Our customers build conveyors, labellers and packaging machines, and they no longer want to mount and wire a separate drive for every small motor. We want to offer them a 24 V brushless servo motor with its speed controller built in, for directly driven axes.

1. Output: 0.40 N·m continuously at 3000 rpm and 0.80 N·m briefly, driving and braking in both directions, from 24 V DC at 6.8 A rated.
2. The 24 V supply can't take energy back. The machine can house a brake resistor, and its emergency stop cuts the supply.
3. Shaft load: 150 N radial at the coupling's face together with 100 N axial push. The bearings must last 20,000 running hours.
4. Room: 72 × 72 mm across and 200 mm behind the mounting face, including the cable outlet but not the cable's bend. Mass up to 2 kg.
5. Mounting, on an aluminium machine plate: a 28 mm recess, 3 mm deep, round a 26 mm through hole; four M5 on 48 mm and four M4 on 36 mm, both upright and level; four M5 on 40 mm at 45°. Screws reach 6 mm in.
6. Coupling: 12 H7 bore, 10 mm deep, with four M3 screws on a 19 mm circle. Its face lies 7.4 mm ahead of the mounting face.
7. Signals: 0 to 10 V speed command, four digital inputs, a fault output, and at least 12 speed pulses a turn.
8. Lead: at least 400 mm to our fourteen-way plug of 4.2 mm pitch, through an open 12 mm slot in a 3 mm panel.
9. Surroundings: still, dusty air up to 40 °C; IP50.
10. Service must be able to replace the electronics without opening the shaft end.
11. 20,000 a year, at a middle price: less than a motor plus a separate drive, but not the cheapest on offer.

We make motors and drives, with our own winding, press, casting, moulding, machining, sheet-metal, coating and board-assembly lines, and regular suppliers of profiles, forgings, sintered parts, gears, bearings, magnets and cable.

The designer's answer:

**What has to fit in 200 mm**

0.40 N·m at 3000 rpm (314 rad/s) is 126 W at the shaft. The supply gives 24 × 6.8 = 163 W, so up to 37 W becomes heat in a closed body in still air. That heat and the 72 mm square decide the layout.

The first choice is where the controller goes. Its boards, plugs, wire loops and lid need 32 mm of depth. Beside a 65 mm motor that makes 97 mm, and the room is 72. A 40 mm motor with the electronics alongside would fit, but torque goes with diameter squared, so it has about 0.38 of the torque per length. The controller therefore goes behind the winding, in the same body, and the frame is 65 mm across.

The rotor runs inside. The wound stator then touches the housing, and its heat goes straight out. With an outer rotor the winding would sit on a central stub and lose its heat through that.

**Torque from the stack**

Twelve teeth with one coil each keep the winding heads short. Ten poles give a winding factor of 0.933; eight would give 0.866 and 7% less torque. Each coil has 14 turns of 0.8 mm wire, and a phase is two parallel branches of two coils. The magnets are 2 mm thick under a 0.2 mm stainless sleeve, with a 0.5 mm air gap. I take 0.72 T at the bore, an estimate still to be tested. The constant is √3 × 2 × 28 × 0.933 × 0.72 × 0.075 × 0.013 = 0.0635, taken as 0.063 N·m/A. At 6.8 A that is 0.43 N·m, which leaves 0.03 for friction and iron losses.

A coil takes about 2.4 m of wire, or 0.08 Ω cold, so there is 0.16 Ω between leads. At 3000 rpm and 6.8 A the motor needs 0.063 × 314 + 1.1 = 20.9 V; at 13.6 A it needs 22 V. The bridge, the lead and the copper's higher resistance when warm share the remaining 2 V.

The stack is 75 mm long. With the same winding, 50 mm would give 0.042 N·m/A and need 20 A at peak, above the 15 A of the receptacles that carry the phase current. With 100 mm the motor would be 203 mm long. Stator and rotor are each 150 stamped sheets of 0.5 mm, bonded into stacks. The rotor stack slides onto the shaft against a collar, and a flat drives it.

**Shaft and bearings**

The radial load acts 7.4 mm ahead of the mounting face. The front bearing's centre is 6 mm behind the face and the rear one's 111.5 mm, so the front carries 150 × 118.9 / 105.5 = 169 N and the rear 19 N. With 100 N axial, the equivalent load is about 0.56 × 169 + 1.7 × 100 = 265 N. A 6000 bearing (4.6 kN) then lasts (4600/265)³ million turns, about 29,000 h. A 608 (3.4 kN) would last about 12,000 h, so it serves only at the rear.

The front bearing is fixed. A push passes from the shaft's circlip through the bearing to a circlip in the flange, a pull from the shaft's collar to the flange's lip. The rear bearing floats under a 30 N wave spring, because the aluminium housing outgrows the shaft by about 0.08 mm over 60 K.

The shaft is 420 stainless, hardened and ground. Bending at its circlip groove, 9.6 mm thick, is 150 × 9.4 / 87 = 16 MPa before any notch factor. The coupling seats on a 303 stainless hub, pressed on 0.02 mm tight over its 4 mm disc only, so that the thin boss, turned to 11.98 mm, doesn't swell. Its bore yields a little, so I count on only 100 MPa of pressure: 0.12 × 100 × π × 8 × 3.7 × 4 mm = 4.5 N·m, over five times the peak torque.

**A straight tube and two cast ends**

The housing is 125 mm long, with 3.2 mm of wall beside the 58 mm stator. Cast, with 1° of draft, it would change by 2.2 mm a side over that length. An extrusion stays straight and brings the four screw channels and a rib that clocks the stator and bearing carrier. It is sawn, finished inside in one holding so that the stator and bearing seats share an axis, tapped and anodised.

Flange, cover and bearing carrier have ribs, posts and pockets that would be slow to mill 20,000 times a year. They are die-cast in A380 with draft, and only fits, faces and holes are machined. The insulators and pin sleeves are moulded in glass-filled nylon, and the slot liners are cut from polyester film.

**Electronics that unplug**

The 24 coil ends are wrapped round terminal pins, and a ring-shaped board joins them into a star. Wires soldered from there to the power stage would tie the electronics to the winding. Instead, three 1.5 mm pins in insulating sleeves pass through the carrier into sprung receptacles on the drive board.

Six 60 V MOSFETs sit on the front of that board and press through soft pads onto the aluminium carrier. Beside them three Hall sensors read a ten-pole ring on the shaft's end, 1 mm away. They commutate the motor and give 15 pulses a turn, so no encoder is needed. The control board stands 12 mm behind on standoffs.

For braking, a switch, still to be modelled on the drive board, connects the machine's resistor from 29 V upward. At 3.9 Ω that takes 215 W at 29 V and 246 W at 31 V, where the bridge stops. Braking with 0.80 N·m from 3000 rpm gives 251 W less 30 W in the copper, so the margin is thin.

The lead enters through a bought M16 gland in the cover. Its five power cores go to a six-way plug with two contacts for each supply pole, its eight signal cores to another. A grommet with a 12 mm groove sits in the panel's slot.

**Building and opening it**

The wound stator is shrunk into the hot housing from the front, and the carrier is bonded in from the rear. The shaft, complete with rotor, flange, hub and bearings, goes in from the front. Then come the sensor wheel, the pads, the two boards, and the cover with its finished harness, plugged in while it stands 45 mm off. The two hot-surface signs are stuck on last, as the housing is heated for the stator.

For service, four screws free the cover and notches in its rim take a screwdriver. The plugs, control board, standoffs and drive board follow, and the shaft end stays closed.

**Check against the brief**

- Torque and speed: 0.40 and 0.80 N·m at 3000 rpm by calculation; to be tested, with the flux.
- Supply: 20.9 × 6.8 = 142 W for the winding leaves 21 W for the electronics; to be tested.
- Braking: to be tested. Without the resistor the bridge stops at 31 V and the motor coasts. The emergency stop must therefore cut the 24 V ahead of the resistor, which then stays connected to the motor.
- Bearings: fatigue life met by calculation, 29,000 h at the more heavily loaded one. Grease life is to be tested.
- Room: met, 65 × 65 mm and 178 mm to the end of the gland.
- Mass: about 1.8 kg, with 0.67 in stator sheets, 0.34 in the housing and 0.36 in the turning parts; to be weighed.
- Mounting: met, with threads 7 mm deep and a 24 mm hub that passes the 26 mm hole. The pilot is turned to 27.97 mm, because at a full 28 mm it could jam in the 28 mm recess.
- Coupling: met, with 8.6 mm of boss and shaft in the 10 mm bore. Its screws may enter only 4 mm, as the flange's pilot lies 0.9 mm behind the hub.
- Signals: eight cores carry them, with 15 pulses a turn; to be tested with the controller's software. 15 pulses are coarse for very slow running.
- Lead: met, about 480 mm.
- 40 °C: to be tested. The skin, 0.22 × 0.157 m, gives off roughly 0.4 W/K, so 37 W would heat it by 90 K on its own. The machine's plate must take about half, and we still have to ask the buyer whether its size allows that. Even then the skin reaches 40 + 18.5 / 0.4 = 86 °C, which burns a hand at a touch. The housing therefore carries a hot-surface sign on each side, a yellow 25 mm triangle, and the manual must tell the machine builder to mount the motor out of reach or behind the machine's own guard.
- IP50: to be tested. O-rings and gland close the body, but at the shaft there are only the bearing's shields.
- Service: met for the electronics. A new front bearing means pressing off the hub and breaking a bond.
- Price: not costed.

design.py (build123d, millimetres) builds the pieces and their assembly, and ends with product, the parts list, where each made piece names the folder of its shop programs. Its other words: bodies: what moves as one, the first standing still; joins: how the copies of a body hold; joints: a tree, each at 0 in the pose drawn; cables: drawn only; order: each copy with the way it comes from, and how far; show: about six seconds of the product at work; in_place: wound, tied or threaded where it sits; yearly: how many are made in a year; spec: the ratings, loads, sizes and flows of such a product; drives: what moves each axis; tools: tool points with their payload. Part 1 of 2:

FILE: design.py
"""Brushless servo motor, 65 mm frame, 75 mm stack, 24 V, with its speed controller behind the winding.

Pieces are built with z along the motor's axis, pointing to the rear, and y up.
A size that ends in _AT is a depth behind the mounting face.
"""
import math
from functools import cache

from build123d import *


# ---- frame
FRAME = 65  # flange and cover, across flats
HOUSING_W = 64.4
TOP_FLAT = 23.5
FACET_ANGLE = 27
CORNER_R = 5
RIDGE_R = 3  # where a facet meets the top or bottom flat
PLATE_T = 6.5  # flange plate and cover rim
HOUSING_L = 125
BODY_L = 157  # with the cover's cup
SCREW_X, SCREW_Y = 27.8, 19.4
SCREW_D, SCREW_L, SCREW_HEAD_D, SCREW_HEAD_H = 4, 16, 7.8, 3.1  # ISO 14583
SCREW_CLEAR = 4.5
PITCH = {3: 0.5, 4: 0.7, 5: 0.8, 16: 1.5}
TAP_DRILL = {d: round(d - p, 1) for d, p in PITCH.items()}
DRILL_POINT = 140
SINK = 0.25  # a countersink's width beyond its thread
LEAD_IN = 0.5
STOCK = 0.5  # on the machined faces of die castings
DRAFT_OUT, DRAFT_IN, CAST_R = 3, 3, 0.5
SIGN_W, SIGN_R, SIGN_T, SIGN_AT = 25, 1.5, 0.2, 69  # hot-surface sign, on each side of the housing

# ---- flange
FACE_BREAK = 0.3
POCKET_DEPTH, POCKET_X, POCKET_Y, POCKET_R = 3.3, 23.5, 14.8, 4
PILOT_D, PILOT_H, PILOT_R, LIP_D = 27.97, 2.5, 1.5, 19  # enters a recess of 28
MOUNT_CIRCLES = [(5, 48, 0), (5, 40, 45), (4, 36, 0)]  # thread, circle, first angle; four holes on each
MOUNT_THREAD, MOUNT_DRILL = 7, 9.5  # blind depths
FLANGE_END_AT = 13.6  # leaves 1.8 of bore behind the circlip
FLANGE_FLOOR, FLANGE_HUB_D, FLANGE_RING_D, FLANGE_RIB = 4, 33, 54, 8  # coring from behind
FRONT_BEARING = (10, 26, 8)  # 6000: bore, outside, width
FRONT_BEARING_AT, FRONT_SEAT_PLAY = 2, 0.02  # C3 clearance; retaining compound, cured at 80 C, keeps the ring tight when warm
BORE_CLIP_T, BORE_CLIP_GROOVE, BORE_CLIP_SLOT = 1.2, 27.2, 1.3  # DIN 472

# ---- spigots and their O-rings
MOUTH_D, SPIGOT_PLAY = 60, 0.05
SEAL_D, SEAL_CORD = 57.5, 1.5
SEAL_GROOVE_D, SEAL_GROOVE_W, SEAL_LAND = 57.6, 2, 1

# ---- housing, inside
EXTRUDED_BORE = 56.6
KEY_W, KEY_R, KEY_PLAY = 3, 27, 0.3  # rib that clocks stator and carrier
CHANNEL_THREAD = 15
CARRIER_SEAT_D = 59

# ---- stator
STATOR_D, STATOR_BORE = 58, 27
STACK_AT, STACK_L, SHEET_T = 22, 75, 0.5
TEETH, TOOTH_W, TIP_ROOT, SLOT_FLOOR = 12, 3.6, 14.9, 25.2
SLOT_MOUTH, TIP_END, SLOT_R = 2.6, 14.3, 0.5
SHRINK_FIT = 0.09
LINER_T, LINER_START = 0.25, 15.2
WIRE, WIRE_PITCH, WIRE_START = 0.8, 0.85, 23.4
LAYER_TURNS = (9, 5)
CROSSOVER = 0.8  # the step between the layers rides over the first
LEAD_H, LEAD_BEND_R, WRAP_PLAY, WRAP_ANGLE = 4, 1, 0.03, 270  # two wraps round the terminal pin are drawn as one hook
INSULATOR_D, INSULATOR_BASE, INSULATOR_WALL, INSULATOR_H = 55.6, 1.2, 1.2, 3.5
CAP_RISE = 0.3
CHEEK_R, CHEEK_T, CHEEK_W, CHEEK_H = 13.9, 1.2, 4.6, 6.5  # the connection board rests on the cheeks
TAB_T, TAB_L, TAB_R, TAB_PLAY = 1, 3, 0.45, 0.05
TERMINAL_D, TERMINAL_L, TERMINAL_R, TERMINAL_FIT = 1.2, 8.5, 25.8, 0.1  # over the crests of its knurled foot, which is drawn plain
TERMINAL_BOSS_D, TERMINAL_FLOOR = 3, 0.8
MOULD_DRAFT = 1

# ---- rotor
POLES, MAGNET_ROWS = 10, 3
SLEEVE_D, SLEEVE_T, SLEEVE_OVER = 26, 0.2, 2
GLUE = 0.05
MAGNET_T, MAGNET_ARC = 2, 30
LUG_W, LUG_H = 0.9, 0.7
CORE_BORE, CORE_FLAT, CORE_PLAY = 11, 5, 0.04  # the flat lies under a north pole
STACKING_HOLES, STACKING_D, STACKING_CIRCLE = 5, 2, 15.8
CUP_T, CUP_H, CUP_R, CUP_HOLE = 0.8, 4, 0.8, 11.2

# ---- shaft and hub
SHAFT_OUT, SHAFT_END_D = 16, 8
HUB_FIT, SLIP = 0.02, 0.02  # tight under the hub's disc only, so that its thin boss doesn't swell
HUB_GAP, HUB_D, HUB_T, BOSS_D, BOSS_L = 3.4, 24, 4, 12, 8
HUB_THREAD, HUB_CIRCLE = 3, 19
HUB_TURN = 12
BREAK, BOSS_BREAK = 0.2, 0.4
JOURNAL_FIT = 0.006  # k5
SHAFT_CLIP_T, SHAFT_CLIP_GROOVE, SHAFT_CLIP_SLOT = 1, 9.6, 1.1  # DIN 471
COLLAR_D = 13  # shoulder of the front bearing and of the rotor stack
TAIL_D, TAIL_L, TAIL_THREAD, TAIL_DRILL = 6, 4.4, 6.5, 8

# ---- rear bearing and its carrier
REAR_BEARING = (8, 22, 7)  # 608
REAR_BEARING_AT, FLOAT_PLAY = 108, 0.02
BALL_SHARE, BALL_PLAY = 0.29, 0.02  # a ball's diameter, of outside less bore
WAVE_OD, WAVE_ID, WAVE_T, WAVE_H = 21.6, 17.8, 0.3, 1.2  # as fitted; 2.06 high when free, 35 N/mm
SHIM_ID, SHIM_OD, SHIM_T = 15, 21, 0.5
CARRIER_AT, CARRIER_L, CARRIER_PLATE, CARRIER_PLAY = 107.5, 13.5, 3, 0.03
NOSE_D, NOSE_L, SKIRT_BORE = 55.8, 3.5, 52.2
GRIP_D, GRIP_L = 58, 4
TUBE_D, WEB_T, WEB_HOLE, RECESS_D = 27, 1.8, 15, 23
CARRIER_RIBS, CARRIER_RIB = 6, 1.6
POST_D, POST_R, POST_THREAD = 6.4, 22, 3
FLAT_R, FLAT_L, FLAT_W = 17, 6, 9.5
COOLER_R, COOLER_ANGLES = 22.6, (2, 122, 242)  # higher flats, which cool the drive board's copper
PAD_T, PAD_SQUEEZE = 1.5, 0.3

# ---- position sensor
HOLDER_AT, HOLDER_D, HOLDER_T, HOLDER_GRIP = 117.5, 16, 1.2, 1.2
NECK_D, NECK_L, DOG_L, DOG_FLAT = 13, 1.7, 1.8, 3.25  # the holder's dog lies on a flat of the shaft, in line with that of the rotor stack
WHEEL_THREAD, WHEEL_SCREW_L, WHEEL_HEAD_D, WHEEL_HEAD_H, WHEEL_RECESS, WHEEL_NIP = 3, 6, 6.9, 1.65, 7.5, 0.3
RING_D, RING_BORE, RING_T = 20, 10, 2.5
HALL_R, HALL = 8.3, (1.3, 2.9, 1.1)

# ---- boards
BOARD_T = 1.6
STAR_D, STAR_BORE = 55, 25
TERMINAL_HOLE = 1.5
PHASE_ANGLES, POST_ANGLES = (90, 210, 330), (30, 150, 270)
PIN_D, PIN_R, PIN_HOLE, PIN_TAIL, PIN_POINT = 1.5, 23.2, 1.7, 1, 0.4
RECEPTACLE_D, RECEPTACLE_L, RECEPTACLE_HEAD_D, RECEPTACLE_HEAD, RECEPTACLE_HOLE = 2.5, 4.4, 3.2, 0.6, 2.6
PIN_SLEEVE_D, PIN_SLEEVE_PLAY, PIN_NOSE_D, PIN_NOSE_L, PIN_FOOT_D, PIN_FOOT_T = 3.7, 0.5, 2.3, 1.5, 5.2, 1.2
PIN_WAY, PIN_FUNNEL_D = 4, 5.6
DRIVE_AT, DRIVE_D, CONTROL_D, BOARD_HOLE = 125, 54, 52, 3.2
FET, FET_STEP = (3.3, 3.3, 1), 5
STANDOFF_L, STANDOFF_AF, STANDOFF_STUD, BOARD_SCREW_L = 12, 5.5, 6, 6
LINK_R, LINK_ANGLE, LINK_PITCH, LINK_ROWS, LINK_HOLE = 15, 150, 2.54, (2, 8), 1
POWER_R, POWER_ANGLE, POWER_PITCH, POWER_HOLE, POWER_PEG = 13.6, 30, 3, 1.02, (-2.44, 6)  # Micro-Fit 3.0, 2 x 3
POWER_H, POWER_MATED = 9.9, 17.6
WINDOW_R, WINDOW_L, WINDOW_W = 11.8, 12.4, 20  # with room for a gripper's fingers beside the plug
SIGNAL_PLACE, SIGNAL_ANGLE, SIGNAL_PITCH, SIGNAL_WAYS, SIGNAL_H, SIGNAL_MATED = (6, 2), 150, 1.25, 8, 4.1, 7.3  # JST GH
CAN_R, CAN_ANGLES = 19.6, (243, 297)  # a third bus capacitor stands in the middle
FILM_T, FILM_W, FILM_R = 0.25, 10, 3

# ---- cover and lead
COVER_SPIGOT, COVER_BORE, CUP_D, COVER_FLOOR, COVER_EDGE_R, COVER_DRAFT = 4.5, 55, 59, 2.5, 3, 2
PRY_X, PRY_W, PRY_H = 30.7, 8, 1.5  # a notch for a screwdriver in each side of the rim
GLAND_D, GLAND_Y, GLAND_THREAD, GLAND_BOSS_D = 16, -13, 6, 21
GLAND_AF, GLAND_H, GLAND_HEX, GLAND_NECK, GLAND_SEAL, GLAND_BORE = 18, 21, 5, 15.1, 12.2, 9.8
LEAD_D, POWER_CORE, SIGNAL_CORE = 8.5, 1.5, 0.9  # thin-wall cores of AWG 18 and AWG 26, 105 C
CORE_BEND = 3.1  # a core's least radius, in diameters
GROMMET_HOLE, GROMMET_T, GROMMET_OD, GROMMET_F, GROMMET_H, GROMMET_SKIN = 12, 3, 16, 2, 7, 0
GROMMET_BORE = 8  # stretched over the lead, and drawn unstretched
END_SLEEVE_L, END_NECK_D, END_NECK_L, END_WALL = 13, 6, 7, 0.4
GROMMET_PLACE = ((123, 199.5, 9), (0.85, 0.52, -0.1))
END_SLEEVE_PLACE = ((100, 402, 17), (-0.95, -0.3, -0.03))
MACHINE_PLUG, MACHINE_PLUG_PITCH, MACHINE_PLUG_COLUMNS = (19.6, 30.6, 9.6), 4.2, 7
MACHINE_PLUG_PLACE = (46, 382, 4.8)

# ---- worked out
SHEETS = round(STACK_L / SHEET_T)
STACK_END_AT = STACK_AT + STACK_L
COVER_AT = PLATE_T + HOUSING_L
COVER_H = BODY_L - COVER_AT
SPIGOT_D = MOUTH_D - SPIGOT_PLAY
BORE_CLIP_AT = FRONT_BEARING_AT + FRONT_BEARING[2]
MAGNET_R = SLEEVE_D / 2 - SLEEVE_T - GLUE
CORE_R = MAGNET_R - MAGNET_T - GLUE
MAGNET_L = STACK_L / MAGNET_ROWS
COLLAR_END_AT = STACK_AT - CUP_T
TAIL_END_AT = HOLDER_AT + TAIL_L
SEAT_DEPTH = REAR_BEARING_AT - CARRIER_AT + REAR_BEARING[2] + WAVE_H + SHIM_T
POST_TOP = DRIVE_AT - CARRIER_AT
FLAT_TOP = POST_TOP - FET[2] - PAD_T + PAD_SQUEEZE
COOLER_TOP = POST_TOP - PAD_T + PAD_SQUEEZE
STAR_AT = STACK_END_AT + CHEEK_H
CONTROL_AT = DRIVE_AT + BOARD_T + STANDOFF_L
PIN_L = DRIVE_AT + RECEPTACLE_L - STAR_AT + 2 * PIN_TAIL
PIN_SLEEVE_L = DRIVE_AT - RECEPTACLE_HEAD - PIN_SLEEVE_PLAY - STAR_AT - BOARD_T
CAP_W = TOOTH_W + 2 * LINER_T
SLOT_ANGLES = [360 / TEETH * k for k in range(TEETH)]
TOOTH_ANGLES = [a + 180 / TEETH for a in SLOT_ANGLES]
CORNERS = [(sx * SCREW_X, sy * SCREW_Y) for sx, sy in ((1, 1), (-1, 1), (-1, -1), (1, -1))]
UP, DOWN = (Align.CENTER, Align.CENTER, Align.MIN), (Align.CENTER, Align.CENTER, Align.MAX)


def tan(degrees):
    return math.tan(math.radians(degrees))


def turn(x, y, degrees):
    c, s = math.cos(math.radians(degrees)), math.sin(math.radians(degrees))
    return x * c - y * s, x * s + y * c


def on_circle(d, first, count=4):
    return [turn(d / 2, 0, first + 360 / count * k) for k in range(count)]


POSTS = [turn(POST_R, 0, a) for a in POST_ANGLES]
PINS = [turn(PIN_R, 0, a) for a in PHASE_ANGLES]
LINK_GRID = [((i - (LINK_ROWS[0] - 1) / 2) * LINK_PITCH, ((LINK_ROWS[1] - 1) / 2 - k) * LINK_PITCH) for k in range(LINK_ROWS[1]) for i in range(LINK_ROWS[0])]
LINK_PINS = [turn(LINK_R + x, y, LINK_ANGLE) for x, y in LINK_GRID]
POWER_GRID = [(row * POWER_PITCH / 2, column * POWER_PITCH) for row in (1, -1) for column in (1, 0, -1)]
POWER_PINS = [turn(POWER_R + x, y, POWER_ANGLE) for x, y in POWER_GRID]
POWER_PEGS = [turn(POWER_R + POWER_PEG[0], side * POWER_PEG[1], POWER_ANGLE) for side in (-1, 1)]
CANS = [(0, POWER_ANGLE), *[(CAN_R, a) for a in CAN_ANGLES]]
TOOTH_TERMINALS = [turn(TERMINAL_R, 0, side * 90 / TEETH) for side in (1, -1)]  # of a coil's start and end, on a tooth on +x
TERMINALS = [turn(*at, a) for a in TOOTH_ANGLES for at in TOOTH_TERMINALS]


def section(points):
    """Half a section through the axis, from (radius, z) points."""
    with BuildSketch(Plane.XZ) as half:
        with BuildLine():
            Polyline(*points, close=True)
        make_face()
    return half.sketch


def ring(outside, bore, length):
    with BuildPart() as part:
        with BuildSketch():
            Circle(outside / 2)
            Circle(bore / 2, mode=Mode.SUBTRACT)
        extrude(amount=length)
    return part.part


def frame_corners(across):
    """The frame's outline as (x, y, corner radius)."""
    half = across / 2
    flat = TOP_FLAT / 2 - (FRAME - across) / 2 * tan(FACET_ANGLE / 2)
    quarter = [(half, half - (half - flat) * tan(FACET_ANGLE), CORNER_R), (flat, half, RIDGE_R)]
    upper = quarter + [(-x, y, r) for x, y, r in reversed(quarter)]
    return upper + [(-x, -y, r) for x, y, r in upper]


def rounded(corners, z=0):
    """A polygon from (x, y, corner radius) points."""
    with BuildSketch(Plane.XY.offset(z)) as outline:
        with BuildLine():
            Polyline(*[(x, y) for x, y, _ in corners], close=True)
        make_face()
        for x, y, r in corners:
            if r:
                fillet(outline.vertices().sort_by_distance((x, y, 0))[0], r)
    return outline.sketch


def edges_at(builder, z):
    return builder.edges().filter_by(lambda e: all(abs((e @ t).Z - z) < 0.001 for t in (0, 0.3, 1)))


def blind_thread(d, thread, drill):
    """A countersunk tapped hole from z = 0 toward +z."""
    r, core = d / 2, TAP_DRILL[d] / 2
    return revolve(section([(0, 0), (r + SINK, 0), (r, SINK), (r, thread), (core, thread), (core, drill), (0, drill + core / tan(DRILL_POINT / 2))]), Axis.Z, mode=Mode.PRIVATE)


def spigot_line(shoulder, end):
    """A spigot with its O-ring groove and lead-in, from the shoulder to the end."""
    way, r = math.copysign(1, end - shoulder), SPIGOT_D / 2
    near, far = shoulder + way * SEAL_LAND, shoulder + way * (SEAL_LAND + SEAL_GROOVE_W)
    return [(r, shoulder), (r, near), (SEAL_GROOVE_D / 2, near), (SEAL_GROOVE_D / 2, far), (r, far), (r, end - way * LEAD_IN), (r - LEAD_IN, end)]


# ---------------------------------------------------------------- flange
FRONT_SEAT_R = (FRONT_BEARING[1] + FRONT_SEAT_PLAY) / 2
FLANGE_BORE_LINE = [
    (FRONT_SEAT_R + LEAD_IN, FLANGE_END_AT), (FRONT_SEAT_R, FLANGE_END_AT - LEAD_IN),
    (FRONT_SEAT_R, FRONT_BEARING_AT), (LIP_D / 2, FRONT_BEARING_AT), (LIP_D / 2, -PILOT_H),
]
MOUNT_HOLES = [(d, at) for d, circle, first in MOUNT_CIRCLES for at in on_circle(circle, first)]


@cache
def flange_casting():
    """The flange as it leaves the die, parted at the back of its plate."""
    part_z, seat_r, lip_r = PLATE_T + STOCK, FRONT_BEARING[1] / 2 - STOCK, LIP_D / 2 - STOCK
    end_z, spigot_r = FLANGE_END_AT + STOCK, SPIGOT_D / 2 + 1.3 * STOCK
    with BuildPart() as pockets:  # open, for the screw heads
        with BuildSketch(Plane.XY.offset(POCKET_DEPTH)):
            with Locations(*[(math.copysign(POCKET_X + 10, x), math.copysign(POCKET_Y + 10, y)) for x, y in CORNERS]):
                RectangleRounded(20, 20, POCKET_R)
        extrude(amount=-PLATE_T, taper=-DRAFT_IN)
        fillet(edges_at(pockets, POCKET_DEPTH), CAST_R)
    with BuildPart() as casting:
        extrude(rounded(frame_corners(FRAME), part_z), amount=-part_z - STOCK, taper=DRAFT_OUT)
        add(pockets.part, mode=Mode.SUBTRACT)
        chamfer(casting.faces().sort_by(Axis.Z)[0].edges(), FACE_BREAK + STOCK)
        pilot_r = PILOT_D / 2 + STOCK
        revolve(section([(0, -STOCK), (pilot_r, -STOCK), (pilot_r - PILOT_H * tan(DRAFT_IN), -PILOT_H - STOCK), (0, -PILOT_H - STOCK)]), Axis.Z)
        revolve(section([(0, part_z), (spigot_r, part_z), (spigot_r - (end_z - part_z) * tan(DRAFT_OUT), end_z), (0, end_z)]), Axis.Z)
        with BuildSketch(Plane.XY.offset(end_z)) as coring:  # between the ribs that take the tapped holes
            Circle(FLANGE_RING_D / 2)
            Circle(FLANGE_HUB_D / 2, mode=Mode.SUBTRACT)
            for angle in range(0, 180, 45):
                Rectangle(FRAME, FLANGE_RIB, rotation=angle, mode=Mode.SUBTRACT)
            fillet(coring.vertices(), 1.5)
        extrude(amount=FLANGE_FLOOR - end_z, taper=DRAFT_IN, mode=Mode.SUBTRACT)
        fillet(edges_at(casting, FLANGE_FLOOR), 0.8)
        floor_z = FRONT_BEARING_AT + STOCK
        revolve(section([(0, -PILOT_H - STOCK), (lip_r, -PILOT_H - STOCK), (lip_r - (floor_z + PILOT_H + STOCK) * tan(DRAFT_IN), floor_z),
                         (seat_r + 0.2 - (end_z - floor_z) * tan(DRAFT_IN), floor_z), (seat_r + 0.2, end_z), (0, end_z)]), Axis.Z, mode=Mode.SUBTRACT)
        for d, at in MOUNT_HOLES:  # cored leads
            with Locations((*at, -STOCK)):
                Cone(TAP_DRILL[d] / 2 - 0.2, TAP_DRILL[d] / 2 - 0.2 - MOUNT_THREAD * tan(DRAFT_IN), MOUNT_THREAD, align=UP, mode=Mode.SUBTRACT)
    return casting.part


def make_flange():
    """Mounting face: pilot for a recess of 28, M5 on circles of 48 and 40, M4 on 36. Seat for a 6000 bearing."""
    with BuildPart() as flange:
        add(flange_casting())
        with BuildSketch(Plane.XZ) as turned:
            with BuildLine():
                Polyline(*FLANGE_BORE_LINE, (PILOT_D / 2, -PILOT_H), (PILOT_D / 2, 0), (FRAME, 0), (FRAME, PLATE_T), *spigot_line(PLATE_T, FLANGE_END_AT), close=True)
            make_face()
            fillet(turned.vertices().sort_by_distance((PILOT_D / 2, -PILOT_H, 0))[0], PILOT_R)
        revolve(axis=Axis.Z, mode=Mode.INTERSECT)
        with Locations((0, 0, BORE_CLIP_AT)):
            Cylinder(BORE_CLIP_GROOVE / 2, BORE_CLIP_SLOT, align=UP, mode=Mode.SUBTRACT)
        for d, circle, first in MOUNT_CIRCLES:
            hole = blind_thread(d, MOUNT_THREAD, MOUNT_DRILL)
            with Locations(*on_circle(circle, first)):
                add(hole, mode=Mode.SUBTRACT)
        with Locations(*CORNERS):
            Cylinder(SCREW_CLEAR / 2, FLANGE_END_AT, align=UP, mode=Mode.SUBTRACT)
    return flange.part


# ---------------------------------------------------------------- housing
FRONT_MOUTH, REAR_MOUTH = FLANGE_END_AT - PLATE_T + LEAD_IN, COVER_SPIGOT + LEAD_IN
STATOR_STEP, CARRIER_STEP = STACK_END_AT - PLATE_T, CARRIER_AT + NOSE_L - PLATE_T
HOUSING_FRONT_LINE = [
    (MOUTH_D / 2 + 0.4, 0), (MOUTH_D / 2, 0.8), (MOUTH_D / 2, FRONT_MOUTH), (STATOR_D / 2 + LEAD_IN, FRONT_MOUTH),
    (STATOR_D / 2, FRONT_MOUTH + 2 * LEAD_IN), (STATOR_D / 2, STATOR_STEP), (KEY_R - 1, STATOR_STEP),
]
HOUSING_REAR_LINE = [
    (MOUTH_D / 2 + 0.4, HOUSING_L), (MOUTH_D / 2, HOUSING_L - 0.8), (MOUTH_D / 2, HOUSING_L - REAR_MOUTH),
    (CARRIER_SEAT_D / 2, HOUSING_L - REAR_MOUTH - 2 * LEAD_IN), (CARRIER_SEAT_D / 2, CARRIER_STEP), (KEY_R - 1, CARRIER_STEP),
]


def extruded_bore():
    with BuildSketch() as bore:
        Circle(EXTRUDED_BORE / 2)
        with Locations((0, -KEY_R)):
            Rectangle(KEY_W, KEY_W, align=(Align.CENTER, Align.MAX), mode=Mode.SUBTRACT)
        fillet(bore.vertices().filter_by(lambda v: v.Y < -KEY_R + 1), 0.4)
    return bore.sketch


def make_housing():
    with BuildPart() as housing:
        extrude(rounded(frame_corners(HOUSING_W)), amount=HOUSING_L)
        extrude(extruded_bore(), amount=HOUSING_L, mode=Mode.SUBTRACT)
        for line in (HOUSING_FRONT_LINE, HOUSING_REAR_LINE):
            revolve(section([(0, line[0][1]), *line, (0, line[-1][1])]), Axis.Z, mode=Mode.SUBTRACT)
        with Locations(*CORNERS):  # screw channels, tapped from both ends
            Cylinder(TAP_DRILL[SCREW_D] / 2, HOUSING_L, align=UP, mode=Mode.SUBTRACT)
            with Locations((0, 0, 0), Location((0, 0, HOUSING_L), (180, 0, 0))):
                Cylinder(SCREW_D / 2, CHANNEL_THREAD, align=UP, mode=Mode.SUBTRACT)
                Cone(SCREW_D / 2 + SINK, SCREW_D / 2, SINK, align=UP, mode=Mode.SUBTRACT)
    return housing.part


# ---------------------------------------------------------------- cover
def pry_notches():
    with BuildPart() as notches:
        with BuildSketch(Plane.XY.offset(-STOCK)):
            with PolarLocations(PRY_X + PRY_W / 2, 2):
                RectangleRounded(PRY_W, PRY_W, 1)
        extrude(amount=PRY_H + STOCK, taper=2 * DRAFT_IN)
    return notches.part


@cache
def cover_casting():
    """The cover as it leaves the die, parted at the front of its rim."""
    mouth_z, floor_z, spigot_r = -COVER_SPIGOT - STOCK, COVER_H - COVER_FLOOR, SPIGOT_D / 2 + STOCK
    with BuildPart() as casting:
        extrude(rounded(frame_corners(FRAME), -STOCK), amount=PLATE_T + STOCK, taper=DRAFT_OUT)
        chamfer(casting.faces().sort_by(Axis.Z)[-1].edges(), FACE_BREAK)
        add(pry_notches(), mode=Mode.SUBTRACT)
        with BuildSketch(Plane.XY.offset(PLATE_T)):
            Circle(CUP_D / 2)
        extrude(amount=COVER_H - PLATE_T, taper=COVER_DRAFT)
        fillet(edges_at(casting, COVER_H), COVER_EDGE_R)
        fillet(edges_at(casting, PLATE_T).filter_by(lambda e: e.is_closed), CAST_R)
        revolve(section([(0, -STOCK), (spigot_r, -STOCK), (spigot_r - COVER_SPIGOT * tan(DRAFT_OUT), mouth_z), (0, mouth_z)]), Axis.Z)
        with BuildSketch(Plane.XY.offset(mouth_z)):
            Circle(COVER_BORE / 2)
        extrude(amount=floor_z - mouth_z, taper=COVER_DRAFT, mode=Mode.SUBTRACT)
        with BuildSketch(Plane.XY.offset(floor_z)):  # boss for the gland
            with Locations((0, GLAND_Y)):
                Circle(GLAND_BOSS_D / 2)
        extrude(amount=COVER_FLOOR - GLAND_THREAD, taper=2 * DRAFT_IN)
        fillet(edges_at(casting, floor_z), 1)
        with Locations((0, GLAND_Y, COVER_H - GLAND_THREAD)):
            Cone(TAP_DRILL[GLAND_D] / 2 - STOCK - GLAND_THREAD * tan(DRAFT_IN), TAP_DRILL[GLAND_D] / 2 - STOCK, GLAND_THREAD, align=UP, mode=Mode.SUBTRACT)
    return casting.part


def make_cover():
    """Rim, spigot and a cup over the electronics, tapped M16 x 1.5 for the gland."""
    with BuildPart() as cover:
        add(cover_casting())
        revolve(section([(0, -COVER_SPIGOT), (0, BODY_L), (FRAME, BODY_L), (FRAME, 0), *spigot_line(0, -COVER_SPIGOT)]), Axis.Z, mode=Mode.INTERSECT)
        with Locations((0, GLAND_Y, COVER_H)):
            Cylinder(GLAND_D / 2, GLAND_THREAD, align=DOWN, mode=Mode.SUBTRACT)
            Cone(GLAND_D / 2, GLAND_D / 2 + SINK, SINK, align=DOWN, mode=Mode.SUBTRACT)
        with Locations(*CORNERS):
            Cylinder(SCREW_CLEAR / 2, PLATE_T, align=UP, mode=Mode.SUBTRACT)
    return cover.part


# ---------------------------------------------------------------- rear bearing carrier
CARRIER_R, SEAT_R = (CARRIER_SEAT_D - CARRIER_PLAY) / 2, (REAR_BEARING[1] + FLOAT_PLAY) / 2
CARRIER_RIM_LINE = [
    (NOSE_D / 2 - 0.3, 0), (NOSE_D / 2, 0.3), (NOSE_D / 2, NOSE_L), (CARRIER_R - 0.3, NOSE_L), (CARRIER_R, NOSE_L + 0.6), (CARRIER_R, CARRIER_L - GRIP_L),
]
FLATS = [(FLAT_R, PHASE_ANGLES, FLAT_TOP), (COOLER_R, COOLER_ANGLES, COOLER_TOP)]
CARRIER_SEAT_LINE = [(SEAT_R + LEAD_IN, 0), (SEAT_R, LEAD_IN), (SEAT_R, SEAT_DEPTH), (WEB_HOLE / 2, SEAT_DEPTH), (WEB_HOLE / 2, SEAT_DEPTH + WEB_T)]


@cache
def carrier_casting():
    """The carrier as it leaves the die, parted at the step in its rim."""
    plate_z, part_z, rim_r, web_z = CARRIER_L - CARRIER_PLATE, CARRIER_L - GRIP_L + STOCK, CARRIER_R + STOCK, SEAT_DEPTH + WEB_T
    lean = tan(DRAFT_IN)
    with BuildPart() as casting:
        revolve(section([
            (SEAT_R - STOCK + 0.2, 0), (TUBE_D / 2, 0), (TUBE_D / 2 + plate_z * lean, plate_z), (SKIRT_BORE / 2 - plate_z * lean, plate_z), (SKIRT_BORE / 2, 0),
            (NOSE_D / 2 + 0.3, 0), (NOSE_D / 2 + STOCK, NOSE_L - STOCK), (rim_r - 0.2, NOSE_L - STOCK), (rim_r, part_z),
            (GRIP_D / 2 + STOCK, part_z), (GRIP_D / 2 + 0.3, CARRIER_L), (RECESS_D / 2, CARRIER_L), (RECESS_D / 2 - 0.2, web_z),
            (WEB_HOLE / 2 - 0.3, web_z), (WEB_HOLE / 2 - STOCK, SEAT_DEPTH - STOCK), (SEAT_R - STOCK - 0.25, SEAT_DEPTH - STOCK)]), Axis.Z)
        fillet(edges_at(casting, plate_z), 1)
        with BuildSketch(Plane.XY.offset(NOSE_L)):
            with PolarLocations((TUBE_D + SKIRT_BORE) / 4, CARRIER_RIBS):
                Rectangle((SKIRT_BORE - TUBE_D) / 2 + 1, CARRIER_RIB)
        extrude(amount=plate_z - NOSE_L + 0.5, taper=-DRAFT_IN)
        with BuildSketch(Plane.XY.offset(POST_TOP + STOCK)):  # posts for the drive board
            with Locations(*POSTS):
                Circle(POST_D / 2)
        extrude(amount=CARRIER_L - POST_TOP - STOCK, taper=-DRAFT_IN)
        for r, angles, top in FLATS:  # raised flats that cool the MOSFETs and the board
            with BuildSketch(Plane.XY.offset(top + STOCK)):
                with PolarLocations(r, len(angles), angles[0]):
                    RectangleRounded(FLAT_L, FLAT_W, 1)
            extrude(amount=CARRIER_L - top - STOCK, taper=-2 * DRAFT_IN)
        fillet(edges_at(casting, CARRIER_L).filter_by(lambda e: e.length < math.pi * RECESS_D / 2), CAST_R)
        with BuildSketch(Plane.XY.offset(NOSE_L)):  # notch for the housing's rib
            with Locations((0, -NOSE_D / 2)):
                Rectangle(KEY_W + KEY_PLAY, 6)
        extrude(amount=-NOSE_L, taper=-DRAFT_OUT, mode=Mode.SUBTRACT)
        mouth, throat = PIN_FUNNEL_D / 2, PIN_WAY / 2 - STOCK
        funnel = revolve(section([(0, 0), (mouth + plate_z * lean, 0), (mouth, plate_z), (throat, plate_z + mouth - throat), (0, plate_z + mouth - throat)]), Axis.Z, mode=Mode.PRIVATE)
        with Locations(*PINS):  # funnels that lead the phase pins in
            add(funnel, mode=Mode.SUBTRACT)
    return casting.part


def make_carrier():
    """Floating seat for a 608 bearing."""
    with BuildPart() as carrier:
        add(carrier_casting())
        revolve(section([*CARRIER_RIM_LINE, (GRIP_D / 2, CARRIER_L - GRIP_L), (GRIP_D / 2, POST_TOP), (WEB_HOLE / 2, POST_TOP), *reversed(CARRIER_SEAT_LINE)]), Axis.Z, mode=Mode.INTERSECT)
        for r, angles, top in FLATS:
            with BuildSketch(Plane.XY.offset(top)):
                with PolarLocations(r, len(angles), angles[0]):
                    Rectangle(FLAT_L + STOCK, FLAT_W + STOCK)
            extrude(amount=STOCK, mode=Mode.SUBTRACT)
        with Locations(*[(*at, POST_TOP) for at in POSTS]):
            Cylinder(POST_THREAD / 2, POST_TOP, align=DOWN, mode=Mode.SUBTRACT)
            Cone(POST_THREAD / 2, POST_THREAD / 2 + SINK, SINK, align=DOWN, mode=Mode.SUBTRACT)
        with Locations(*PINS):
            Cylinder(PIN_WAY / 2, POST_TOP, align=UP, mode=Mode.SUBTRACT)
    return carrier.part


# ---------------------------------------------------------------- stator
def slot_half_width(x, tooth=TOOTH_W):
    return x * tan(180 / TEETH) - tooth / 2 / math.cos(math.pi / TEETH)


def slot_corners():
    """One slot about +x, as (x, y, corner radius)."""
    side = [(STATOR_BORE / 2 - 1, SLOT_MOUTH / 2, 0), (TIP_END, SLOT_MOUTH / 2, 0), (TIP_ROOT, slot_half_width(TIP_ROOT), 0), (SLOT_FLOOR, slot_half_width(SLOT_FLOOR), SLOT_R)]
    return [(x, -y, r) for x, y, r in side] + side[::-1]


def make_stator_sheet():
    slot = rounded(slot_corners())
    with BuildPart() as sheet:
        with BuildSketch():
            Circle((STATOR_D + SHRINK_FIT) / 2)
            Circle(STATOR_BORE / 2, mode=Mode.SUBTRACT)
            with PolarLocations(0, TEETH):
                add(slot, mode=Mode.SUBTRACT)
        extrude(amount=SHEET_T)
    return sheet.part


def liner_section():
    with BuildSketch() as film:
        for inset, mode in ((0, Mode.ADD), (LINER_T, Mode.SUBTRACT)):
            floor, tooth = SLOT_FLOOR - inset, TOOTH_W + 2 * inset
            side = [(*turn(LINER_START, -tooth / 2, 180 / TEETH), 0), (floor, slot_half_width(floor, tooth), SLOT_R + LINER_T - inset)]
            start = [(LINER_START - 1, 0, 0)] if inset else []
            add(rounded(start + [(x, -y, r) for x, y, r in side] + side[::-1]), mode=mode)
    return film.sketch


def make_slot_liner():
    with BuildPart() as liner:
        extrude(liner_section(), amount=STACK_L)
    return liner.part


def make_insulator():
    """End disc of the stack: a round cap and a cheek on each tooth, a wall with bosses for the terminal pins, and tabs that fill the floor of each lined slot."""
    floor = SLOT_FLOOR - LINER_T - TAB_PLAY
    side = [(x, slot_half_width(x, CAP_W + 2 * TAB_PLAY), r) for x, r in ((floor - TAB_T, TAB_R / 2), (floor, TAB_R))]
    tab = rounded([(x, -y, r) for x, y, r in side] + side[::-1])
    bore = (TERMINAL_D - TERMINAL_FIT) / 2
    hole = revolve(section([(0, TERMINAL_FLOOR), (bore, TERMINAL_FLOOR), (bore, INSULATOR_H - BREAK), (bore + BREAK, INSULATOR_H), (0, INSULATOR_H)]), Axis.Z, mode=Mode.PRIVATE)
    with BuildPart() as tooth:
        with BuildSketch(Plane.YZ.offset(CHEEK_R + CHEEK_T / 2)):
            with BuildLine():
                Polyline((-CAP_W / 2, CAP_RISE), (-CAP_W / 2, 0), (CAP_W / 2, 0), (CAP_W / 2, CAP_RISE))
                ThreePointArc((CAP_W / 2, CAP_RISE), (0, CAP_RISE + CAP_W / 2), (-CAP_W / 2, CAP_RISE))
            make_face()
        extrude(amount=INSULATOR_D / 2 - INSULATOR_WALL / 2 - CHEEK_R - CHEEK_T / 2)
        with BuildSketch():
            with Locations((CHEEK_R + CHEEK_T / 2, 0)):
                Rectangle(CHEEK_T, CHEEK_W)
        extrude(amount=CHEEK_H, taper=MOULD_DRAFT)
        with BuildSketch():
            with Locations(*TOOTH_TERMINALS):
                Circle(TERMINAL_BOSS_D / 2)
        extrude(amount=INSULATOR_H, taper=MOULD_DRAFT)
    with BuildPart() as insulator:
        with BuildSketch():
            Circle(INSULATOR_D / 2 - INSULATOR_WALL / 2)
            RegularPolygon(floor - TAB_T, TEETH, major_radius=False, rotation=180 / TEETH, mode=Mode.SUBTRACT)
        extrude(amount=INSULATOR_BASE)
        lean, r = INSULATOR_H * tan(MOULD_DRAFT), INSULATOR_D / 2
        revolve(section([(r - INSULATOR_WALL, 0), (r, 0), (r - lean, INSULATOR_H), (r - INSULATOR_WALL + lean, INSULATOR_H)]), Axis.Z)
        with PolarLocations(0, TEETH, 180 / TEETH):
            add(tooth.part)
        with Locations(*TERMINALS):
            add(hole, mode=Mode.SUBTRACT)
        with BuildSketch():
            with PolarLocations(0, TEETH):
                add(tab)
        extrude(amount=-TAB_L, taper=MOULD_DRAFT)
        with BuildSketch():  # for the housing's rib
            with Locations((0, -KEY_R + KEY_PLAY)):
                Rectangle(KEY_W + KEY_PLAY, KEY_W, align=(Align.CENTER, Align.MAX))
        extrude(amount=INSULATOR_BASE, mode=Mode.SUBTRACT)
        with BuildSketch(Plane.XY.offset(INSULATOR_BASE)):
            with Locations((0, -r)):
                Rectangle(KEY_W + KEY_PLAY, 4 * INSULATOR_WALL)
        extrude(amount=INSULATOR_H, taper=-MOULD_DRAFT, mode=Mode.SUBTRACT)
    return insulator.part


def coil_legs():
    """Where each straight leg lies beside a tooth on +x: the first layer is wound inward, the second back out over its outer half."""
    first, second = (CAP_W / 2 + (k + 0.5) * WIRE_PITCH for k in range(2))
    return [(WIRE_START - k * WIRE_PITCH / 2, (-1) ** k * first) for k in range(2 * LAYER_TURNS[0])] + \
           [(WIRE_START - (2 * LAYER_TURNS[1] - k) * WIRE_PITCH / 2, (-1) ** k * second) for k in range(2 * LAYER_TURNS[1])]


def coil_line():
    """The wire's centre line, from one terminal pin round the tooth to the other."""
    legs, level, wrap = coil_legs(), STACK_L + LEAD_H, (TERMINAL_D + WIRE) / 2 + WRAP_PLAY
    turns = [-CAP_RISE if k % 2 else STACK_L + CAP_RISE + CROSSOVER * (k == 2 * LAYER_TURNS[0]) for k in range(1, len(legs))]
    ends = [level - LEAD_BEND_R, *turns, level - LEAD_BEND_R]
    with BuildLine() as path:
        for k, leg in enumerate(legs):
            Line((*leg, ends[k]), (*leg, ends[k + 1]))
            if k + 1 < len(legs):
                TangentArc((*leg, ends[k + 1]), (*legs[k + 1], ends[k + 1]), tangent=(0, 0, 1 if k % 2 else -1))
        for side, leg, pin in zip((1, -1), (legs[0], legs[-1]), TOOTH_TERMINALS):
            way = math.degrees(math.atan2(pin[1] - leg[1], pin[0] - leg[0]) - side * math.asin(wrap / math.dist(leg, pin)))
            knee = Vector(*leg, level) + Vector(turn(LEAD_BEND_R, 0, way))
            hook = [Vector(*pin, level) + Vector(turn(wrap, 0, way + side * (a - 90))) for a in (0, WRAP_ANGLE / 2, WRAP_ANGLE)]
            TangentArc((*leg, ends[0]), knee, tangent=(0, 0, 1))
            Line(knee, hook[0])
            ThreePointArc(*hook)
    return Wire.combine(path.edges())[0]


def make_coil():
    path = coil_line()
    with BuildPart() as coil:
        with BuildSketch(Plane(path @ 0, z_dir=path % 0)):
            Circle(WIRE / 2)
        sweep(path=path)
    return coil.part


# ---------------------------------------------------------------- rotor
def rotor_outline():
    with BuildSketch() as outline:
        Circle(CORE_R)
        with PolarLocations(CORE_R, POLES, 180 / POLES):  # lugs between the magnets
            Rectangle(2 * LUG_H, LUG_W)
    return outline.sketch


def rotor_bore():
    with BuildSketch() as bore:
        Circle(CORE_BORE / 2)
        with Locations((CORE_FLAT, 0)):
            Rectangle(CORE_BORE, CORE_BORE, align=(Align.MIN, Align.CENTER), mode=Mode.SUBTRACT)
    return bore.sketch


def make_rotor_sheet():
    bore = rotor_bore()
    with BuildPart() as sheet:
        with BuildSketch():
            add(rotor_outline())
            add(bore, mode=Mode.SUBTRACT)
            with Locations(*on_circle(STACKING_CIRCLE, 0, STACKING_HOLES)):
                Circle(STACKING_D / 2, mode=Mode.SUBTRACT)
        extrude(amount=SHEET_T)
    return sheet.part


def make_magnet():
    with BuildPart() as magnet:
        with BuildSketch(Plane.XZ.rotated((0, 0, -MAGNET_ARC / 2))):
            with Locations((MAGNET_R, 0)):
                Rectangle(MAGNET_T, MAGNET_L, align=(Align.MAX, Align.MIN))
        revolve(axis=Axis.Z, revolution_arc=MAGNET_ARC)
    return magnet.part


def make_magnet_sleeve():
    return ring(SLEEVE_D, SLEEVE_D - 2 * SLEEVE_T, STACK_L + 2 * SLEEVE_OVER)


def make_balancing_cup():
    """Closes the sleeve, and takes the balancing putty."""
    with BuildPart() as cup:
        Cylinder(MAGNET_R, CUP_H, align=UP)
        fillet(cup.edges().group_by(Axis.Z)[0], CUP_R + CUP_T)
        with Locations((0, 0, CUP_T)):
            Cylinder(MAGNET_R - CUP_T, CUP_H, align=UP, mode=Mode.SUBTRACT)
        fillet(edges_at(cup, CUP_T), CUP_R)
        Cylinder(CUP_HOLE / 2, CUP_T, align=UP, mode=Mode.SUBTRACT)
    return cup.part


END_R, PRESS_R, FRONT_R = (SHAFT_END_D - SLIP) / 2, (SHAFT_END_D + HUB_FIT) / 2, (FRONT_BEARING[0] + JOURNAL_FIT) / 2
CORE_SEAT_R, REAR_R, TAIL_R = (CORE_BORE - CORE_PLAY) / 2, (REAR_BEARING[0] + JOURNAL_FIT) / 2, (TAIL_D - SLIP) / 2
PRESS_AT = -HUB_GAP - HUB_T
SHAFT_FRONT_LINE = [
    (END_R - 0.3, -SHAFT_OUT), (END_R, -SHAFT_OUT + 0.3), (END_R, PRESS_AT - LEAD_IN), (PRESS_R, PRESS_AT), (PRESS_R, -HUB_GAP), (FRONT_R - 0.3, -HUB_GAP),
    (FRONT_R, -HUB_GAP + 0.6), (FRONT_R, BORE_CLIP_AT), (COLLAR_D / 2 - BREAK, BORE_CLIP_AT), (COLLAR_D / 2, BORE_CLIP_AT + BREAK),
]
SHAFT_REAR_LINE = [
    (TAIL_R - 0.3, TAIL_END_AT), (TAIL_R, TAIL_END_AT - 0.5), (TAIL_R, HOLDER_AT), (REAR_R - 0.3, HOLDER_AT), (REAR_R, HOLDER_AT - 0.6),
    (REAR_R, REAR_BEARING_AT), (CORE_SEAT_R - 0.3, REAR_BEARING_AT), (CORE_SEAT_R, REAR_BEARING_AT - 0.6),
    (CORE_SEAT_R, COLLAR_END_AT), (COLLAR_D / 2 - BREAK, COLLAR_END_AT), (COLLAR_D / 2, COLLAR_END_AT - BREAK),
]
SHAFT_FLATS = [(CORE_FLAT - CORE_PLAY / 2, STACK_AT - CUP_T / 2), (DOG_FLAT - SLIP, HOLDER_AT - DOG_L - 0.3)]  # from the axis, and where each starts


def make_shaft():
    """Journals for a 6000 and a 608 bearing, groove for a DIN 471 circlip, flats that time the rotor stack and the sensor wheel."""
    tapped = blind_thread(WHEEL_THREAD, TAIL_THREAD, TAIL_DRILL)
    with BuildPart() as shaft:
        revolve(section([(0, -SHAFT_OUT), *SHAFT_FRONT_LINE, *reversed(SHAFT_REAR_LINE), (0, TAIL_END_AT)]), Axis.Z)
        with Locations((0, 0, FRONT_BEARING_AT - SHAFT_CLIP_SLOT)):
            add(ring(COLLAR_D, SHAFT_CLIP_GROOVE, SHAFT_CLIP_SLOT), mode=Mode.SUBTRACT)
        with Locations(*[(x, 0, start) for x, start in SHAFT_FLATS]):
            Box(COLLAR_D, COLLAR_D, TAIL_END_AT, align=(Align.MIN, Align.CENTER, Align.MIN), mode=Mode.SUBTRACT)
        with Locations(Location((0, 0, TAIL_END_AT), (180, 0, 0))):
            add(tapped, mode=Mode.SUBTRACT)
    return shaft.part


HUB_L, HUB_HOLES = HUB_T + BOSS_L, on_circle(HUB_CIRCLE, 45)
BOSS_R = (BOSS_D - SLIP) / 2
HUB_LINE = [
    (BOSS_R - BOSS_BREAK, HUB_L), (BOSS_R, HUB_L - BOSS_BREAK), (BOSS_R, HUB_T), (HUB_D / 2 - BREAK, HUB_T),
    (HUB_D / 2, HUB_T - BREAK), (HUB_D / 2, BREAK), (HUB_D / 2 - BREAK, 0),
]


def make_hub():
    """Output face: boss for a bore of 12 H7, 4 x M3 on a circle of 19."""
    bore = SHAFT_END_D / 2
    with BuildPart() as hub:
        revolve(section([*HUB_LINE, (bore + 0.3, 0), (bore, 0.3), (bore, HUB_L - BREAK), (bore + BREAK, HUB_L)]), Axis.Z)
        with Locations(*[(*at, HUB_T) for at in HUB_HOLES]):
            CounterSinkHole(HUB_THREAD / 2, HUB_THREAD / 2 + SINK, HUB_T, 90)
    return hub.part


RING_SEAT, RING_SEAT_R, WHEEL_SEAT = NECK_L + HOLDER_T, RING_BORE / 2 - GLUE, TAIL_L + WHEEL_NIP
HOLDER_L = RING_SEAT + RING_T + HOLDER_GRIP
HOLDER_LINE = [
    (RING_SEAT_R - 0.3, HOLDER_L), (RING_SEAT_R, HOLDER_L - 0.3), (RING_SEAT_R, RING_SEAT), (HOLDER_D / 2, RING_SEAT),
    (HOLDER_D / 2, NECK_L), (NECK_D / 2, NECK_L), (NECK_D / 2, -DOG_L),
]


def make_magnet_holder():
    """Slides on the shaft's tail, its dog on the flat, and one screw clamps it. Its hub stands out of the magnet for the gripper."""
    bore = TAIL_D / 2
    with BuildPart() as holder:
        revolve(section([*HOLDER_LINE, (bore + BREAK, -DOG_L), (bore + BREAK, 0), (bore, BREAK), (bore, WHEEL_SEAT), (WHEEL_RECESS / 2, WHEEL_SEAT), (WHEEL_RECESS / 2, HOLDER_L)]), Axis.Z)
        with BuildSketch(Plane.XZ):  # all but the dog, and the dog's lead-in
            Polygon((-NECK_D, 0), (-NECK_D, -DOG_L), (DOG_FLAT + 0.3, -DOG_L), (DOG_FLAT, 0.3 - DOG_L), (DOG_FLAT, 0), align=None)
        extrude(amount=NECK_D, both=True, mode=Mode.SUBTRACT)
    return holder.part


# ---------------------------------------------------------------- electronics
def bare_board(outline, holes):
    with BuildPart() as board:
        with BuildSketch():
            add(outline)
            for d, places in holes:
                with Locations(*places):
                    Circle(d / 2, mode=Mode.SUBTRACT)
        extrude(amount=BOARD_T)
    return board.part


def connection_outline():
    with BuildSketch() as outline:
        Circle(STAR_D / 2)
        Circle(STAR_BORE / 2, mode=Mode.SUBTRACT)
        with Locations((0, -KEY_R + KEY_PLAY)):
            RectangleRounded(KEY_W + 1, KEY_W, 0.5, align=(Align.CENTER, Align.MAX), mode=Mode.SUBTRACT)
    return outline.sketch


def drive_outline():
    with BuildSketch() as outline:
        Circle(DRIVE_D / 2)
    return outline.sketch


def control_outline():
    with BuildSketch() as outline:
        Circle(CONTROL_D / 2)
        with Locations(turn(WINDOW_R, 0, POWER_ANGLE)):  # the power plug stands in this window
            RectangleRounded(WINDOW_L, WINDOW_W, 1.5, rotation=POWER_ANGLE, mode=Mode.SUBTRACT)
    return outline.sketch


def make_connection_board():
    return bare_board(connection_outline(), [(TERMINAL_HOLE, TERMINALS), (PIN_HOLE, PINS)])


def make_drive_board():
    return bare_board(drive_outline(), [(BOARD_HOLE, POSTS), (RECEPTACLE_HOLE, PINS), (LINK_HOLE, LINK_PINS), (POWER_HOLE, POWER_PINS + POWER_PEGS)])


def make_control_board():
    return bare_board(control_outline(), [(BOARD_HOLE, POSTS), (LINK_HOLE, LINK_PINS)])


def pointed_pin(d, length, point):
    with BuildPart() as pin:
        Cylinder(d / 2, length, align=UP)
        chamfer(pin.edges().filter_by(GeomType.CIRCLE), point)
    return pin.part


def make_phase_pin():
    return pointed_pin(PIN_D, PIN_L, PIN_POINT)

def make_pin_sleeve():
    """Moulded on the phase pin. Its foot stands it upright on the connection board, and its nose finds the way through the carrier."""
    shoulder, lean = PIN_SLEEVE_L - PIN_NOSE_L, tan(MOULD_DRAFT)
    with BuildPart() as sleeve:
        revolve(section([(PIN_D / 2, 0), (PIN_FOOT_D / 2, 0), (PIN_FOOT_D / 2 - PIN_FOOT_T * lean, PIN_FOOT_T), (PIN_SLEEVE_D / 2, PIN_FOOT_T),
                         (PIN_SLEEVE_D / 2 - (shoulder - PIN_FOOT_T) * lean, shoulder), (PIN_NOSE_D / 2, PIN_SLEEVE_L), (PIN_D / 2, PIN_SLEEVE_L)]), Axis.Z)
        fillet(edges_at(sleeve, PIN_FOOT_T).sort_by(SortBy.RADIUS)[0], CAST_R)
    return sleeve.part


def make_thermal_pad():
    with BuildPart() as pad:
        with BuildSketch():
            RectangleRounded(FLAT_L, FLAT_W, 1)
        extrude(amount=PAD_T)
    return pad.part


def make_board_film():
    """Keeps a capacitor's can off the control board."""
    with BuildPart() as film:
        with BuildSketch():
            RectangleRounded(FILM_W, FILM_W, FILM_R)
        extrude(amount=FILM_T)
    return film.part


# ---------------------------------------------------------------- bought parts
def make_corner_screw():
    """Pan head with a T20 six-lobe socket."""
    r = SCREW_HEAD_D / 2
    with BuildPart() as screw:
        with BuildSketch(Plane.XZ) as half:
            with BuildLine():
                Polyline((0, SCREW_HEAD_H), (0, -SCREW_L), (SCREW_D / 2 - 0.45, -SCREW_L), (SCREW_D / 2, 0.45 - SCREW_L), (SCREW_D / 2, 0), (r, 0), (r, 1.8))
                TangentArc((0, SCREW_HEAD_H), (r, 1.8), tangent=(1, 0))
            make_face()
            fillet(half.vertices().sort_by_distance((r, 1.8, 0))[0], 0.7)
        revolve(axis=Axis.Z)
        with BuildSketch(Plane.XY.offset(SCREW_HEAD_H)) as socket:
            Circle(1.97)
            with PolarLocations(2.15, 6, 30):
                Circle(0.73, mode=Mode.SUBTRACT)
            fillet(socket.vertices(), 0.25)
        extrude(amount=-1.7, mode=Mode.SUBTRACT)
    return screw.part


def make_board_screw():
    r = POST_THREAD / 2
    with BuildPart() as screw:
        revolve(section([(0, -BOARD_SCREW_L), (r - 0.35, -BOARD_SCREW_L), (r, 0.35 - BOARD_SCREW_L), (r, 0), (2.8, 0), (2.8, 2.4), (0, 2.4)]), Axis.Z)
        fillet(screw.edges().group_by(Axis.Z)[-1], 1.3)
        with BuildSketch(Plane.XY.offset(2.4)):
            Rectangle(3, 0.7)
            Rectangle(0.7, 3)
        extrude(amount=-1.4, mode=Mode.SUBTRACT)
    return screw.part


def make_wheel_screw():
    """Flanged button head with a 2 mm hexagon socket."""
    r, brim = WHEEL_THREAD / 2, 0.6
    with BuildPart() as screw:
        with BuildSketch(Plane.XZ):
            with BuildLine():
                Polyline((0, WHEEL_HEAD_H), (0, -WHEEL_SCREW_L), (r - 0.35, -WHEEL_SCREW_L), (r, 0.35 - WHEEL_SCREW_L), (r, 0), (WHEEL_HEAD_D / 2, 0), (WHEEL_HEAD_D / 2, brim), (2.6, brim))
                TangentArc((0, WHEEL_HEAD_H), (2.6, brim), tangent=(1, 0))
            make_face()
        revolve(axis=Axis.Z)
        with BuildSketch(Plane.XY.offset(WHEEL_HEAD_H)):
            RegularPolygon(1, 6, major_radius=False)
        extrude(amount=-1.3, mode=Mode.SUBTRACT)
    return screw.part


def make_standoff():
    with BuildPart() as standoff:
        with BuildSketch():
            RegularPolygon(STANDOFF_AF / 2, 6, major_radius=False, rotation=30)
        extrude(amount=STANDOFF_L)
        Cylinder(POST_THREAD / 2, STANDOFF_STUD, align=DOWN)
        with Locations((0, 0, STANDOFF_L)):
            Cylinder(POST_THREAD / 2, STANDOFF_STUD, align=DOWN, mode=Mode.SUBTRACT)
    return standoff.part


def raceway(bore, outside, width, play):
    with BuildPart() as way:
        with Locations((0, 0, width / 2)):
            Torus((bore + outside) / 4, BALL_SHARE * (outside - bore) / 2 + play)
    return way.part


def make_inner_ring(bore, outside, width):
    with BuildPart() as inner:
        add(ring(bore + 0.32 * (outside - bore), bore, width))
        add(raceway(bore, outside, width, BALL_PLAY), mode=Mode.SUBTRACT)
    return inner.part


def make_outer_ring(bore, outside, width):
    """With its two shields; the row of balls is one ring"""
    shield, shoulder = bore / 2 + 0.16 * (outside - bore) + 0.1, outside / 2 - 0.16 * (outside - bore)
    with BuildPart() as outer:
        add(ring(outside, 2 * shoulder, width))
        chamfer(outer.edges().filter_by(GeomType.CIRCLE).group_by(SortBy.RADIUS)[-1], 0.3)
        with Locations((0, 0, 0.3), (0, 0, width - 0.6)):
            add(ring(2 * shoulder, 2 * shield, 0.3))
        add(raceway(bore, outside, width, 0))
    return outer.part


def make_bore_circlip():
    r, lug, back, gap = BORE_CLIP_GROOVE / 2, 4.7, 2.8, 5.3
    with BuildPart() as clip:
        with BuildSketch():
            Circle(r)
            with Locations((0, -0.2 * back)):
                Circle(r - 0.8 * back, mode=Mode.SUBTRACT)
            with Locations((0, -r)):
                Rectangle(gap + 8, 2 * lug)
            Circle(r, mode=Mode.INTERSECT)
            Rectangle(gap, 2 * r, align=(Align.CENTER, Align.MAX), mode=Mode.SUBTRACT)
            with Locations(*[(side * (gap / 2 + 2), lug - r - 1.8) for side in (-1, 1)]):
                Circle(1, mode=Mode.SUBTRACT)
        extrude(amount=BORE_CLIP_T)
    return clip.part


def make_shaft_circlip():
    r, lug, back, gap = SHAFT_CLIP_GROOVE / 2, 3.3, 1.8, 2.4
    with BuildPart() as clip:
        with BuildSketch():
            with Locations((0, 0.2 * back)):
                Circle(r + 0.8 * back)
            Rectangle(gap + 6, r + lug, align=(Align.CENTER, Align.MAX))
            Circle(r + lug, mode=Mode.INTERSECT)
            Circle(r, mode=Mode.SUBTRACT)
            Rectangle(gap, 2 * (r + lug), align=(Align.CENTER, Align.MAX), mode=Mode.SUBTRACT)
            with Locations(*[(side * (gap / 2 + 1.5), -6) for side in (-1, 1)]):
                Circle(0.75, mode=Mode.SUBTRACT)
        extrude(amount=SHAFT_CLIP_T)
    return clip.part


def make_wave_spring():
    wave = (WAVE_H - WAVE_T) / 2
    rims = [Edge.make_spline([(*turn(d / 2, 0, a), wave + wave * math.cos(math.radians(3 * a))) for a in range(0, 360, 10)], periodic=True) for d in (WAVE_ID, WAVE_OD)]
    with BuildPart() as spring:
        extrude(Face.make_surface_from_curves(*rims), amount=WAVE_T, dir=(0, 0, 1))
    return spring.part


def make_o_ring():
    with BuildPart() as seal:
        Torus((SEAL_D + SEAL_CORD) / 2, SEAL_CORD / 2)
    return seal.part


def make_chip(size):
    with BuildPart() as chip:
        Box(*size, align=DOWN)
    return chip.part


def make_receptacle():
    """Open at both ends; the phase pin enters by the cone in its head. Its sprung fingers are a plain bore"""
    bore, body, head = PIN_D / 2, RECEPTACLE_D / 2, RECEPTACLE_HEAD_D / 2
    with BuildPart() as receptacle:
        revolve(section([(bore, 0), (bore + RECEPTACLE_HEAD, -RECEPTACLE_HEAD), (head, -RECEPTACLE_HEAD), (head, 0), (body, 0), (body, RECEPTACLE_L), (bore, RECEPTACLE_L)]), Axis.Z)
    return receptacle.part


def make_link_header():
    with BuildPart() as header:
        Box(LINK_ROWS[0] * LINK_PITCH, LINK_ROWS[1] * LINK_PITCH, LINK_PITCH, align=UP)
        with Locations(*[(*at, -3) for at in LINK_GRID]):
            Box(0.64, 0.64, 9 + LINK_PITCH, align=UP)
    return header.part


def make_link_socket():
    with BuildPart() as socket:
        Box(5, LINK_ROWS[1] * LINK_PITCH, 8.5, align=DOWN)
        with Locations(*LINK_GRID):
            Box(0.25, 0.6, 3, align=UP)
            with Locations((0, 0, -8.5)):
                Box(0.7, 0.7, 6.5, align=UP, mode=Mode.SUBTRACT)
    return socket.part


def make_power_socket():
    """Micro-Fit 3.0, upright: six posts in keyed cells, two pegs, and the catch for the plug's latch on -x. The keying isn't drawn"""
    with BuildPart() as socket:
        Box(6.9, 9.65, POWER_H, align=UP)
        with Locations((-1.4, 0)):
            Box(4.1, 13.1, 2.5, align=UP)
        with BuildSketch(Plane.XZ):  # catch
            Polygon((-3.45, POWER_H - 3.5), (-3.45, POWER_H), (-4.8, POWER_H - 2.5), (-4.8, POWER_H - 3.5), align=None)
        extrude(amount=0.7, both=True)
        with Locations(*[(*at, POWER_H) for at in POWER_GRID]):
            Box(2.6, 2.6, 6.8, align=DOWN, mode=Mode.SUBTRACT)
        with Locations(*[(*at, -3.2) for at in POWER_GRID]):
            Box(0.64, 0.64, 11.5, align=UP)
        with Locations(*[(POWER_PEG[0], side * POWER_PEG[1]) for side in (-1, 1)]):
            Cylinder(0.48, 2.4, align=DOWN)
    return socket.part


def make_power_plug():
    """Its origin lies on the socket's mouth."""
    high = POWER_MATED - POWER_H
    with BuildPart() as plug:
        Box(7.4, 9.85, high, align=UP)
        with Locations(*POWER_GRID):
            Box(2.5, 2.5, 6.3, align=DOWN)
            Box(0.7, 0.7, 6.3, align=DOWN, mode=Mode.SUBTRACT)
        with BuildSketch(Plane.XZ):  # latch
            Polygon((-3.7, 3), (-4.9, 3), (-5.8, high - 1), (-6.9, high - 1), (-6, 1.5), (-6, -5), (-4.85, -5), (-4.85, 1.5), (-3.7, 1.5), align=None)
        extrude(amount=1.7, both=True)
    return plug.part


SIGNAL_W = (SIGNAL_WAYS + 1) * SIGNAL_PITCH


def make_signal_socket():
    """JST GH, top entry; the plug's latch lies on +x."""
    with BuildPart() as socket:
        with Locations((0.4, 0)):
            Box(4.25, SIGNAL_W + 2, SIGNAL_H, align=UP)
        with Locations((0.3, 0, SIGNAL_MATED - 5.7)):
            Box(3.1, SIGNAL_W + 0.1, SIGNAL_H, align=UP, mode=Mode.SUBTRACT)
    return socket.part


def make_signal_plug():
    with BuildPart() as plug:
        with Locations((0.3, 0, SIGNAL_MATED)):
            Box(3, SIGNAL_W, 5.7, align=DOWN)
        with Locations((2.3, 0, SIGNAL_MATED)):  # latch
            Box(1, 5, 2.2, align=DOWN)
    return plug.part
